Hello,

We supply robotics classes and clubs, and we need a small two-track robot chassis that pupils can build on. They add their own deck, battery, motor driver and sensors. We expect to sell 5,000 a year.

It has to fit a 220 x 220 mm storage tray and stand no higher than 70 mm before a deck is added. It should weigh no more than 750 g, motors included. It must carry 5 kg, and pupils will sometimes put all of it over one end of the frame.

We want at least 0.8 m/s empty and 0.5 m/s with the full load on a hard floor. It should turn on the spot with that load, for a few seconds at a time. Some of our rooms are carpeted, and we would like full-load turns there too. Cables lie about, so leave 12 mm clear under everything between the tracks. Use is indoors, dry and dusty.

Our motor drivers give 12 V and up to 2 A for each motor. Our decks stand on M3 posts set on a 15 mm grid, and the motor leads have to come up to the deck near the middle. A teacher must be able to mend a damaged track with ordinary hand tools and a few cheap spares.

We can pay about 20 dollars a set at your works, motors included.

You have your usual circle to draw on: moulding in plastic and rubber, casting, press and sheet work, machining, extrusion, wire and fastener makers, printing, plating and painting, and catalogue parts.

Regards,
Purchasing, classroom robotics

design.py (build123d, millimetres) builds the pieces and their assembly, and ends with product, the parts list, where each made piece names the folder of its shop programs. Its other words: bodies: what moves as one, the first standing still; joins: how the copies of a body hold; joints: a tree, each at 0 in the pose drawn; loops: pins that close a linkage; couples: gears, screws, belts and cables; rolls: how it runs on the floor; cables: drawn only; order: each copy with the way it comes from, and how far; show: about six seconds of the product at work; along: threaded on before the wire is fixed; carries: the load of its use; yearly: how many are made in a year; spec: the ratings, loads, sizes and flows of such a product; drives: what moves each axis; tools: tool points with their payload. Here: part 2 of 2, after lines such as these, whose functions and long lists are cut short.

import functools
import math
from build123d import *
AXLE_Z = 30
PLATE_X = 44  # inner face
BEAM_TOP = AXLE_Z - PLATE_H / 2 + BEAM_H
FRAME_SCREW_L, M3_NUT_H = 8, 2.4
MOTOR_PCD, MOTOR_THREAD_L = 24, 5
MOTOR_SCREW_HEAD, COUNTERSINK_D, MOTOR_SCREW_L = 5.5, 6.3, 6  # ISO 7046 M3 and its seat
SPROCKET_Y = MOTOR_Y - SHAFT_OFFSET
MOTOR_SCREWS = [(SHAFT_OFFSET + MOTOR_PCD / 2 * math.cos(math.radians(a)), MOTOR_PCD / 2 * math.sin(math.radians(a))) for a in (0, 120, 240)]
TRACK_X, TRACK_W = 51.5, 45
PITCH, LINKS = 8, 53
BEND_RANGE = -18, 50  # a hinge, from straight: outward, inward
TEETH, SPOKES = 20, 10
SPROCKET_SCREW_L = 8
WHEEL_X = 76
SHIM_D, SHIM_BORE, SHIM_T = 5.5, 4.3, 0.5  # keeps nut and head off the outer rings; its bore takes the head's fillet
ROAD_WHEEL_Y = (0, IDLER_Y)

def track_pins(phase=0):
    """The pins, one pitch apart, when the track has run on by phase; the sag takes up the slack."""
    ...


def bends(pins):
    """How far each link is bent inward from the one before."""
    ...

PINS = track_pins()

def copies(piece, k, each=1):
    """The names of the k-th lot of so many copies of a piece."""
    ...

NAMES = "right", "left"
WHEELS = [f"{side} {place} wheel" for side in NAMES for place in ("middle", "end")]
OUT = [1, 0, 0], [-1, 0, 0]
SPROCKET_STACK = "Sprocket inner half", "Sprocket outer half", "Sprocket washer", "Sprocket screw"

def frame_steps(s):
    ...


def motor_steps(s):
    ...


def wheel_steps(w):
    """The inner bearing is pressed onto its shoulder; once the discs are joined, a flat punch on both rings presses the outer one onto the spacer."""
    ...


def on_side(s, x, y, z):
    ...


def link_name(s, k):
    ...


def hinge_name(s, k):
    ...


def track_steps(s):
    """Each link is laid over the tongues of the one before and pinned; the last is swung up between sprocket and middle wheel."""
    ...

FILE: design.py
def track_joints(s):
    """One link of the lower run slides along under the wheels; the others hang on it, hinge by hinge."""
    first, drawn = LEAD_LINK[s], bends(PINS)
    # The track runs round without end, both ways, and has no stops: the slide is one link's way along the straight
    return [{"name": f"{NAMES[s]} track", "type": "slide", "on": "frame", "moves": link_name(s, first), "at": on_side(s, TRACK_X + TRACK_W / 2, *PINS[first]), "axis": [0, -1, 0], "range": [0, RUN]},
            *[{"name": hinge_name(s, k), "type": "hinge", "on": link_name(s, k - 1), "moves": link_name(s, k), "at": on_side(s, TRACK_X + TRACK_W / 2, *PINS[k]), "axis": OUT[1 - s],
               "range": [round(end - drawn[k], 1) for end in BEND_RANGE], "limp": True} for k in ((first + n) % LINKS for n in range(1, LINKS))]]


def side_pose(s, travel):
    """Sprocket and links of one side when its track has carried it forward by travel."""
    whole, phase = divmod(OUT[s][0] * travel, PITCH)
    pins, whole = track_pins(phase), int(whole)
    bent, drawn = bends(pins), bends(PINS)
    return {f"{NAMES[s]} sprocket": travel * 360 / TEETH / PITCH,
            **{hinge_name(s, k): bent[(k + whole) % LINKS] - drawn[k] for k in range(LINKS) if k != LEAD_LINK[s]}}


def drive_step(travel):
    """Both tracks have carried the chassis forward by travel."""
    pose = {**side_pose(0, travel), **side_pose(1, travel), "roll": travel}
    return {"move": {name: round(value, 3) for name, value in pose.items()}, "seconds": SHOW_STEP / SHOW_SPEED, "steady": True}


PAYLOAD_KG, MOTOR_RPM = 5, 350  # unloaded; about 240 rpm at the rated torque
RATED_TORQUE, STALL_TORQUE = 0.09, 0.28
RUN_LINKS = 12
RUN, LEAD_LINK = RUN_LINKS * PITCH, (0, RUN_LINKS)
SHOW_STEP, SHOW_SPEED = 2, 32  # mm, mm a second
LINK_ON_SPROCKET, LINK_UNDER_WHEEL = 17, (8, LINKS)
CLOSING_LINK, CLOSING_SWING = 29, 40
GEARMOTOR = "gear motor 33GB-520, 12 V, 350 rpm, spur gearbox 18.7:1"
BEARING = "ball bearing MR84ZZ 4x8x3"
GOLD, BLUE_GREY = "#e3c22c anodised aluminium", "#69718f plastic"
product = {
    "name": "Mini tracked robot chassis",
    "yearly": 5000,
    "pieces": {
        "Side plate": {"folder": "side_plate", "material": "aluminium 5052-H32", "finish": GOLD},
        "Cross beam": {"folder": "cross_beam", "material": "aluminium 5052-H32", "finish": GOLD},
        "Track link": {"folder": "track_link", "material": "acetal (POM)", "finish": "black plastic"},
        "Track pin": {"folder": "track_pin", "material": "cold-heading steel C10C", "finish": "blackened steel"},
        "Sprocket outer half": {"folder": "sprocket_outer", "material": "ABS", "finish": BLUE_GREY},
        "Sprocket inner half": {"folder": "sprocket_inner", "material": "ABS", "finish": BLUE_GREY},
        "Coupling": {"folder": "coupling", "material": "brass C360", "finish": "nickel"},
        "Wheel outer disc": {"folder": "wheel_outer", "material": "ABS", "finish": BLUE_GREY},
        "Wheel inner disc": {"folder": "wheel_inner", "material": "ABS", "finish": "black plastic"},
        "Bearing spacer": {"folder": "bearing_spacer", "material": "free-cutting steel 11SMnPb30", "finish": "blackened steel"},
        "Gearbox": {"bought": GEARMOTOR, "material": "zinc", "finish": "zinc", "grams": 38,
                    "threads": [{"male": False, "d": 3, "pitch": 0.5, "from": [x, y, 0], "to": [x, y, -MOTOR_THREAD_L]} for x, y in MOTOR_SCREWS]},
        "Motor can": {"bought": GEARMOTOR, "material": "steel", "finish": "zinc steel", "grams": 56},
        "Motor cap": {"bought": GEARMOTOR, "material": "PA6", "finish": "black plastic", "grams": 3.5},
        "Motor tag": {"bought": GEARMOTOR, "material": "brass", "finish": "brass", "grams": 0.04},
        "Motor label": {"bought": GEARMOTOR, "material": "paper", "finish": "white paint", "grams": 0.1},
        "Motor shaft": {"bought": GEARMOTOR, "material": "steel", "finish": "steel", "grams": 2.2},
        "Bearing inner ring": {"bought": BEARING, "material": "steel", "finish": "steel", "grams": 0.2},
        "Bearing outer ring": {"bought": BEARING, "material": "steel", "finish": "steel", "grams": 0.4},
        "Bearing shim": {"bought": f"inner ring shim for miniature bearings {SHIM_BORE} x {SHIM_D} x {SHIM_T}, hardened steel", "material": "steel", "finish": "steel", "grams": 0.04},
        # Class 12.9. The nut behind the wheel is only run up by hand. The inboard nut, at 1.8 N m against a key in the head,
        # draws inner rings, spacer, shims, that nut, washers and plate into one column 40 mm long, with about 2250 N.
        "Axle bolt": {"bought": "ISO4762 M4x50", "finish": "blackened steel"},
        "Axle nut": {"bought": "ISO4032 M4", "finish": "zinc steel"},
        "Axle washer": {"bought": "large or penny washer ISO7093 M4, 12 x 1, zinc steel", "material": "steel", "finish": "zinc steel", "grams": 0.8},
        "Frame screw": {"bought": f"ISO4762 M3x{FRAME_SCREW_L}", "finish": "zinc steel"},
        "Frame nut": {"bought": "ISO4032 M3", "finish": "zinc steel"},
        "Sprocket washer": {"bought": "large or penny washer ISO7093 M3, 9 x 0.8, zinc steel", "material": "steel", "finish": "zinc steel", "grams": 0.35},
        "Sprocket screw": {"bought": f"ISO4762 M3x{SPROCKET_SCREW_L}", "finish": "blackened steel"},  # to 1 N m, metal on metal; a nylon patch locks its thread
        "Set screw": {"bought": "ISO4026 M3x4", "finish": "blackened steel"},
        "Motor screw": {"bought": "countersunk screw ISO7046 M3x6, cross recess", "material": "steel", "finish": "zinc steel", "grams": 0.4,
                        "threads": [{"male": True, "d": 3, "pitch": 0.5, "from": [0, 0, 1.5 - COUNTERSINK_D / 2], "to": [0, 0, -MOTOR_SCREW_L]}]},
    },
    "bodies": {
        "frame": ["Side plate-1"],
        **{f"{side} sprocket": [c for piece in ("Motor shaft", "Coupling", "Set screw", *SPROCKET_STACK) for c in copies(piece, s)] for s, side in enumerate(NAMES)},
        **{wheel: copies("Wheel outer disc", w) + copies("Wheel inner disc", w) + copies("Bearing outer ring", w, 2) for w, wheel in enumerate(WHEELS)},
        **{link_name(s, k): copies("Track link", s * LINKS + k) + copies("Track pin", s * LINKS + k) for s in range(2) for k in range(LINKS)},
    },
    "joins": [
        *[[f"Sprocket outer half-{s + 1}", f"Sprocket inner half-{s + 1}", "glue"] for s in range(2)],  # solvent cement on face and pilot
        *[[f"Coupling-{s + 1}", f"Sprocket {half} half-{s + 1}", "press"] for s in range(2) for half in ("inner", "outer")],
        *[[f"Track pin-{k + 1}", f"Track link-{k + 1}", "press"] for k in range(2 * LINKS)],
        *[[f"Wheel outer disc-{w + 1}", f"Wheel inner disc-{w + 1}", "press"] for w in range(len(WHEELS))],
        *[[ring, f"Wheel {disc} disc-{w + 1}", "press"] for w in range(len(WHEELS)) for ring, disc in zip(copies("Bearing outer ring", w, 2), ("inner", "outer"))],
    ],
    "joints": [
        *[{"name": f"{side} sprocket", "type": "hinge", "on": "frame", "moves": f"{side} sprocket", "at": [OUT[s][0] * PLATE_X, OUT[s][0] * SPROCKET_Y, AXLE_Z], "axis": [-1, 0, 0]} for s, side in enumerate(NAMES)],
        *[{"name": wheel, "type": "hinge", "on": "frame", "moves": wheel, "at": [OUT[w // 2][0] * WHEEL_X, OUT[w // 2][0] * ROAD_WHEEL_Y[w % 2], AXLE_Z], "axis": [-1, 0, 0]} for w, wheel in enumerate(WHEELS)],
        *track_joints(0),
        *track_joints(1),
    ],
    "loops": [{"between": [link_name(s, k - 1), link_name(s, k)], "at": on_side(s, TRACK_X + TRACK_W / 2, *PINS[k]), "axis": OUT[s]} for s, k in enumerate(LEAD_LINK)],
    # Ten links at a time lie in both rings of a sprocket, and every link in turn rolls under both discs of a wheel, pressed by the
    # chassis' weight and the track's tension; each couple names one such pair
    "couples": [
        *[{"follows": f"{side} track", "drive": f"{side} sprocket", "ratio": PITCH * TEETH / 360, "between": [f"Track link-{s * LINKS + LINK_ON_SPROCKET}", f"Sprocket outer half-{s + 1}"]} for s, side in enumerate(NAMES)],
        *[{"follows": wheel, "drive": f"{NAMES[w // 2]} track", "friction": True, "between": [f"Wheel inner disc-{w + 1}", f"Track link-{w // 2 * LINKS + LINK_UNDER_WHEEL[w % 2]}"]} for w, wheel in enumerate(WHEELS)],
    ],
    "rolls": {"along": [0, 1, 0], "wheels": []},
    "drives": [{"joint": f"{side} sprocket", "by": [f"Gearbox-{s + 1}", f"Motor shaft-{s + 1}"], "rated": RATED_TORQUE, "peak": STALL_TORQUE, "speed": 6 * MOTOR_RPM} for s, side in enumerate(NAMES)],
    "tools": [{"on": "Cross beam-1", "at": [0, 0, BEAM_TOP], "payload_kg": PAYLOAD_KG}],  # the load stands on both beams, on the buyer's deck
    "carries": [{"on": copies("Cross beam", 0, 2), "newtons": round(PAYLOAD_KG * 9.81)}],
    # Supply: one rail of 6 to 12 V DC from the buyer's battery, through the buyer's fuse, stop switch and dual H-bridge (2 A a channel).
    # Right motor: channel A to Motor tag-1 and -2. Left motor: channel B to Motor tag-3 and -4. Each draws 0.1 A unloaded and about 1.5 A stalled.
    # The chassis is sold without leads, board or battery, and has no brake, encoder or sensor: its circuit ends at the four solder tags.
    "cables": [],
    "spec": {"size": [200, 185, 60], "grams": 650, "volts": 12,
             "loads": [{"joint": f"{side} sprocket", "newton_metres": STALL_TORQUE} for side in NAMES]},
    "order": [
        {"put": ["Side plate-1"]},
        {"put": copies("Cross beam", 0, 2), "from": OUT[1], "travel": 20},
        *frame_steps(0),
        {"put": ["Side plate-2"], "from": OUT[1], "travel": 20},
        *frame_steps(1),
        *[step for s in range(2) for step in motor_steps(s)],
        *[step for w in range(len(WHEELS)) for step in wheel_steps(w)],
        *[step for s in range(2) for step in track_steps(s)],
    ],
    "show": [drive_step(RUN - abs(RUN - way)) for way in range(SHOW_STEP, 2 * RUN + 1, SHOW_STEP)],
}
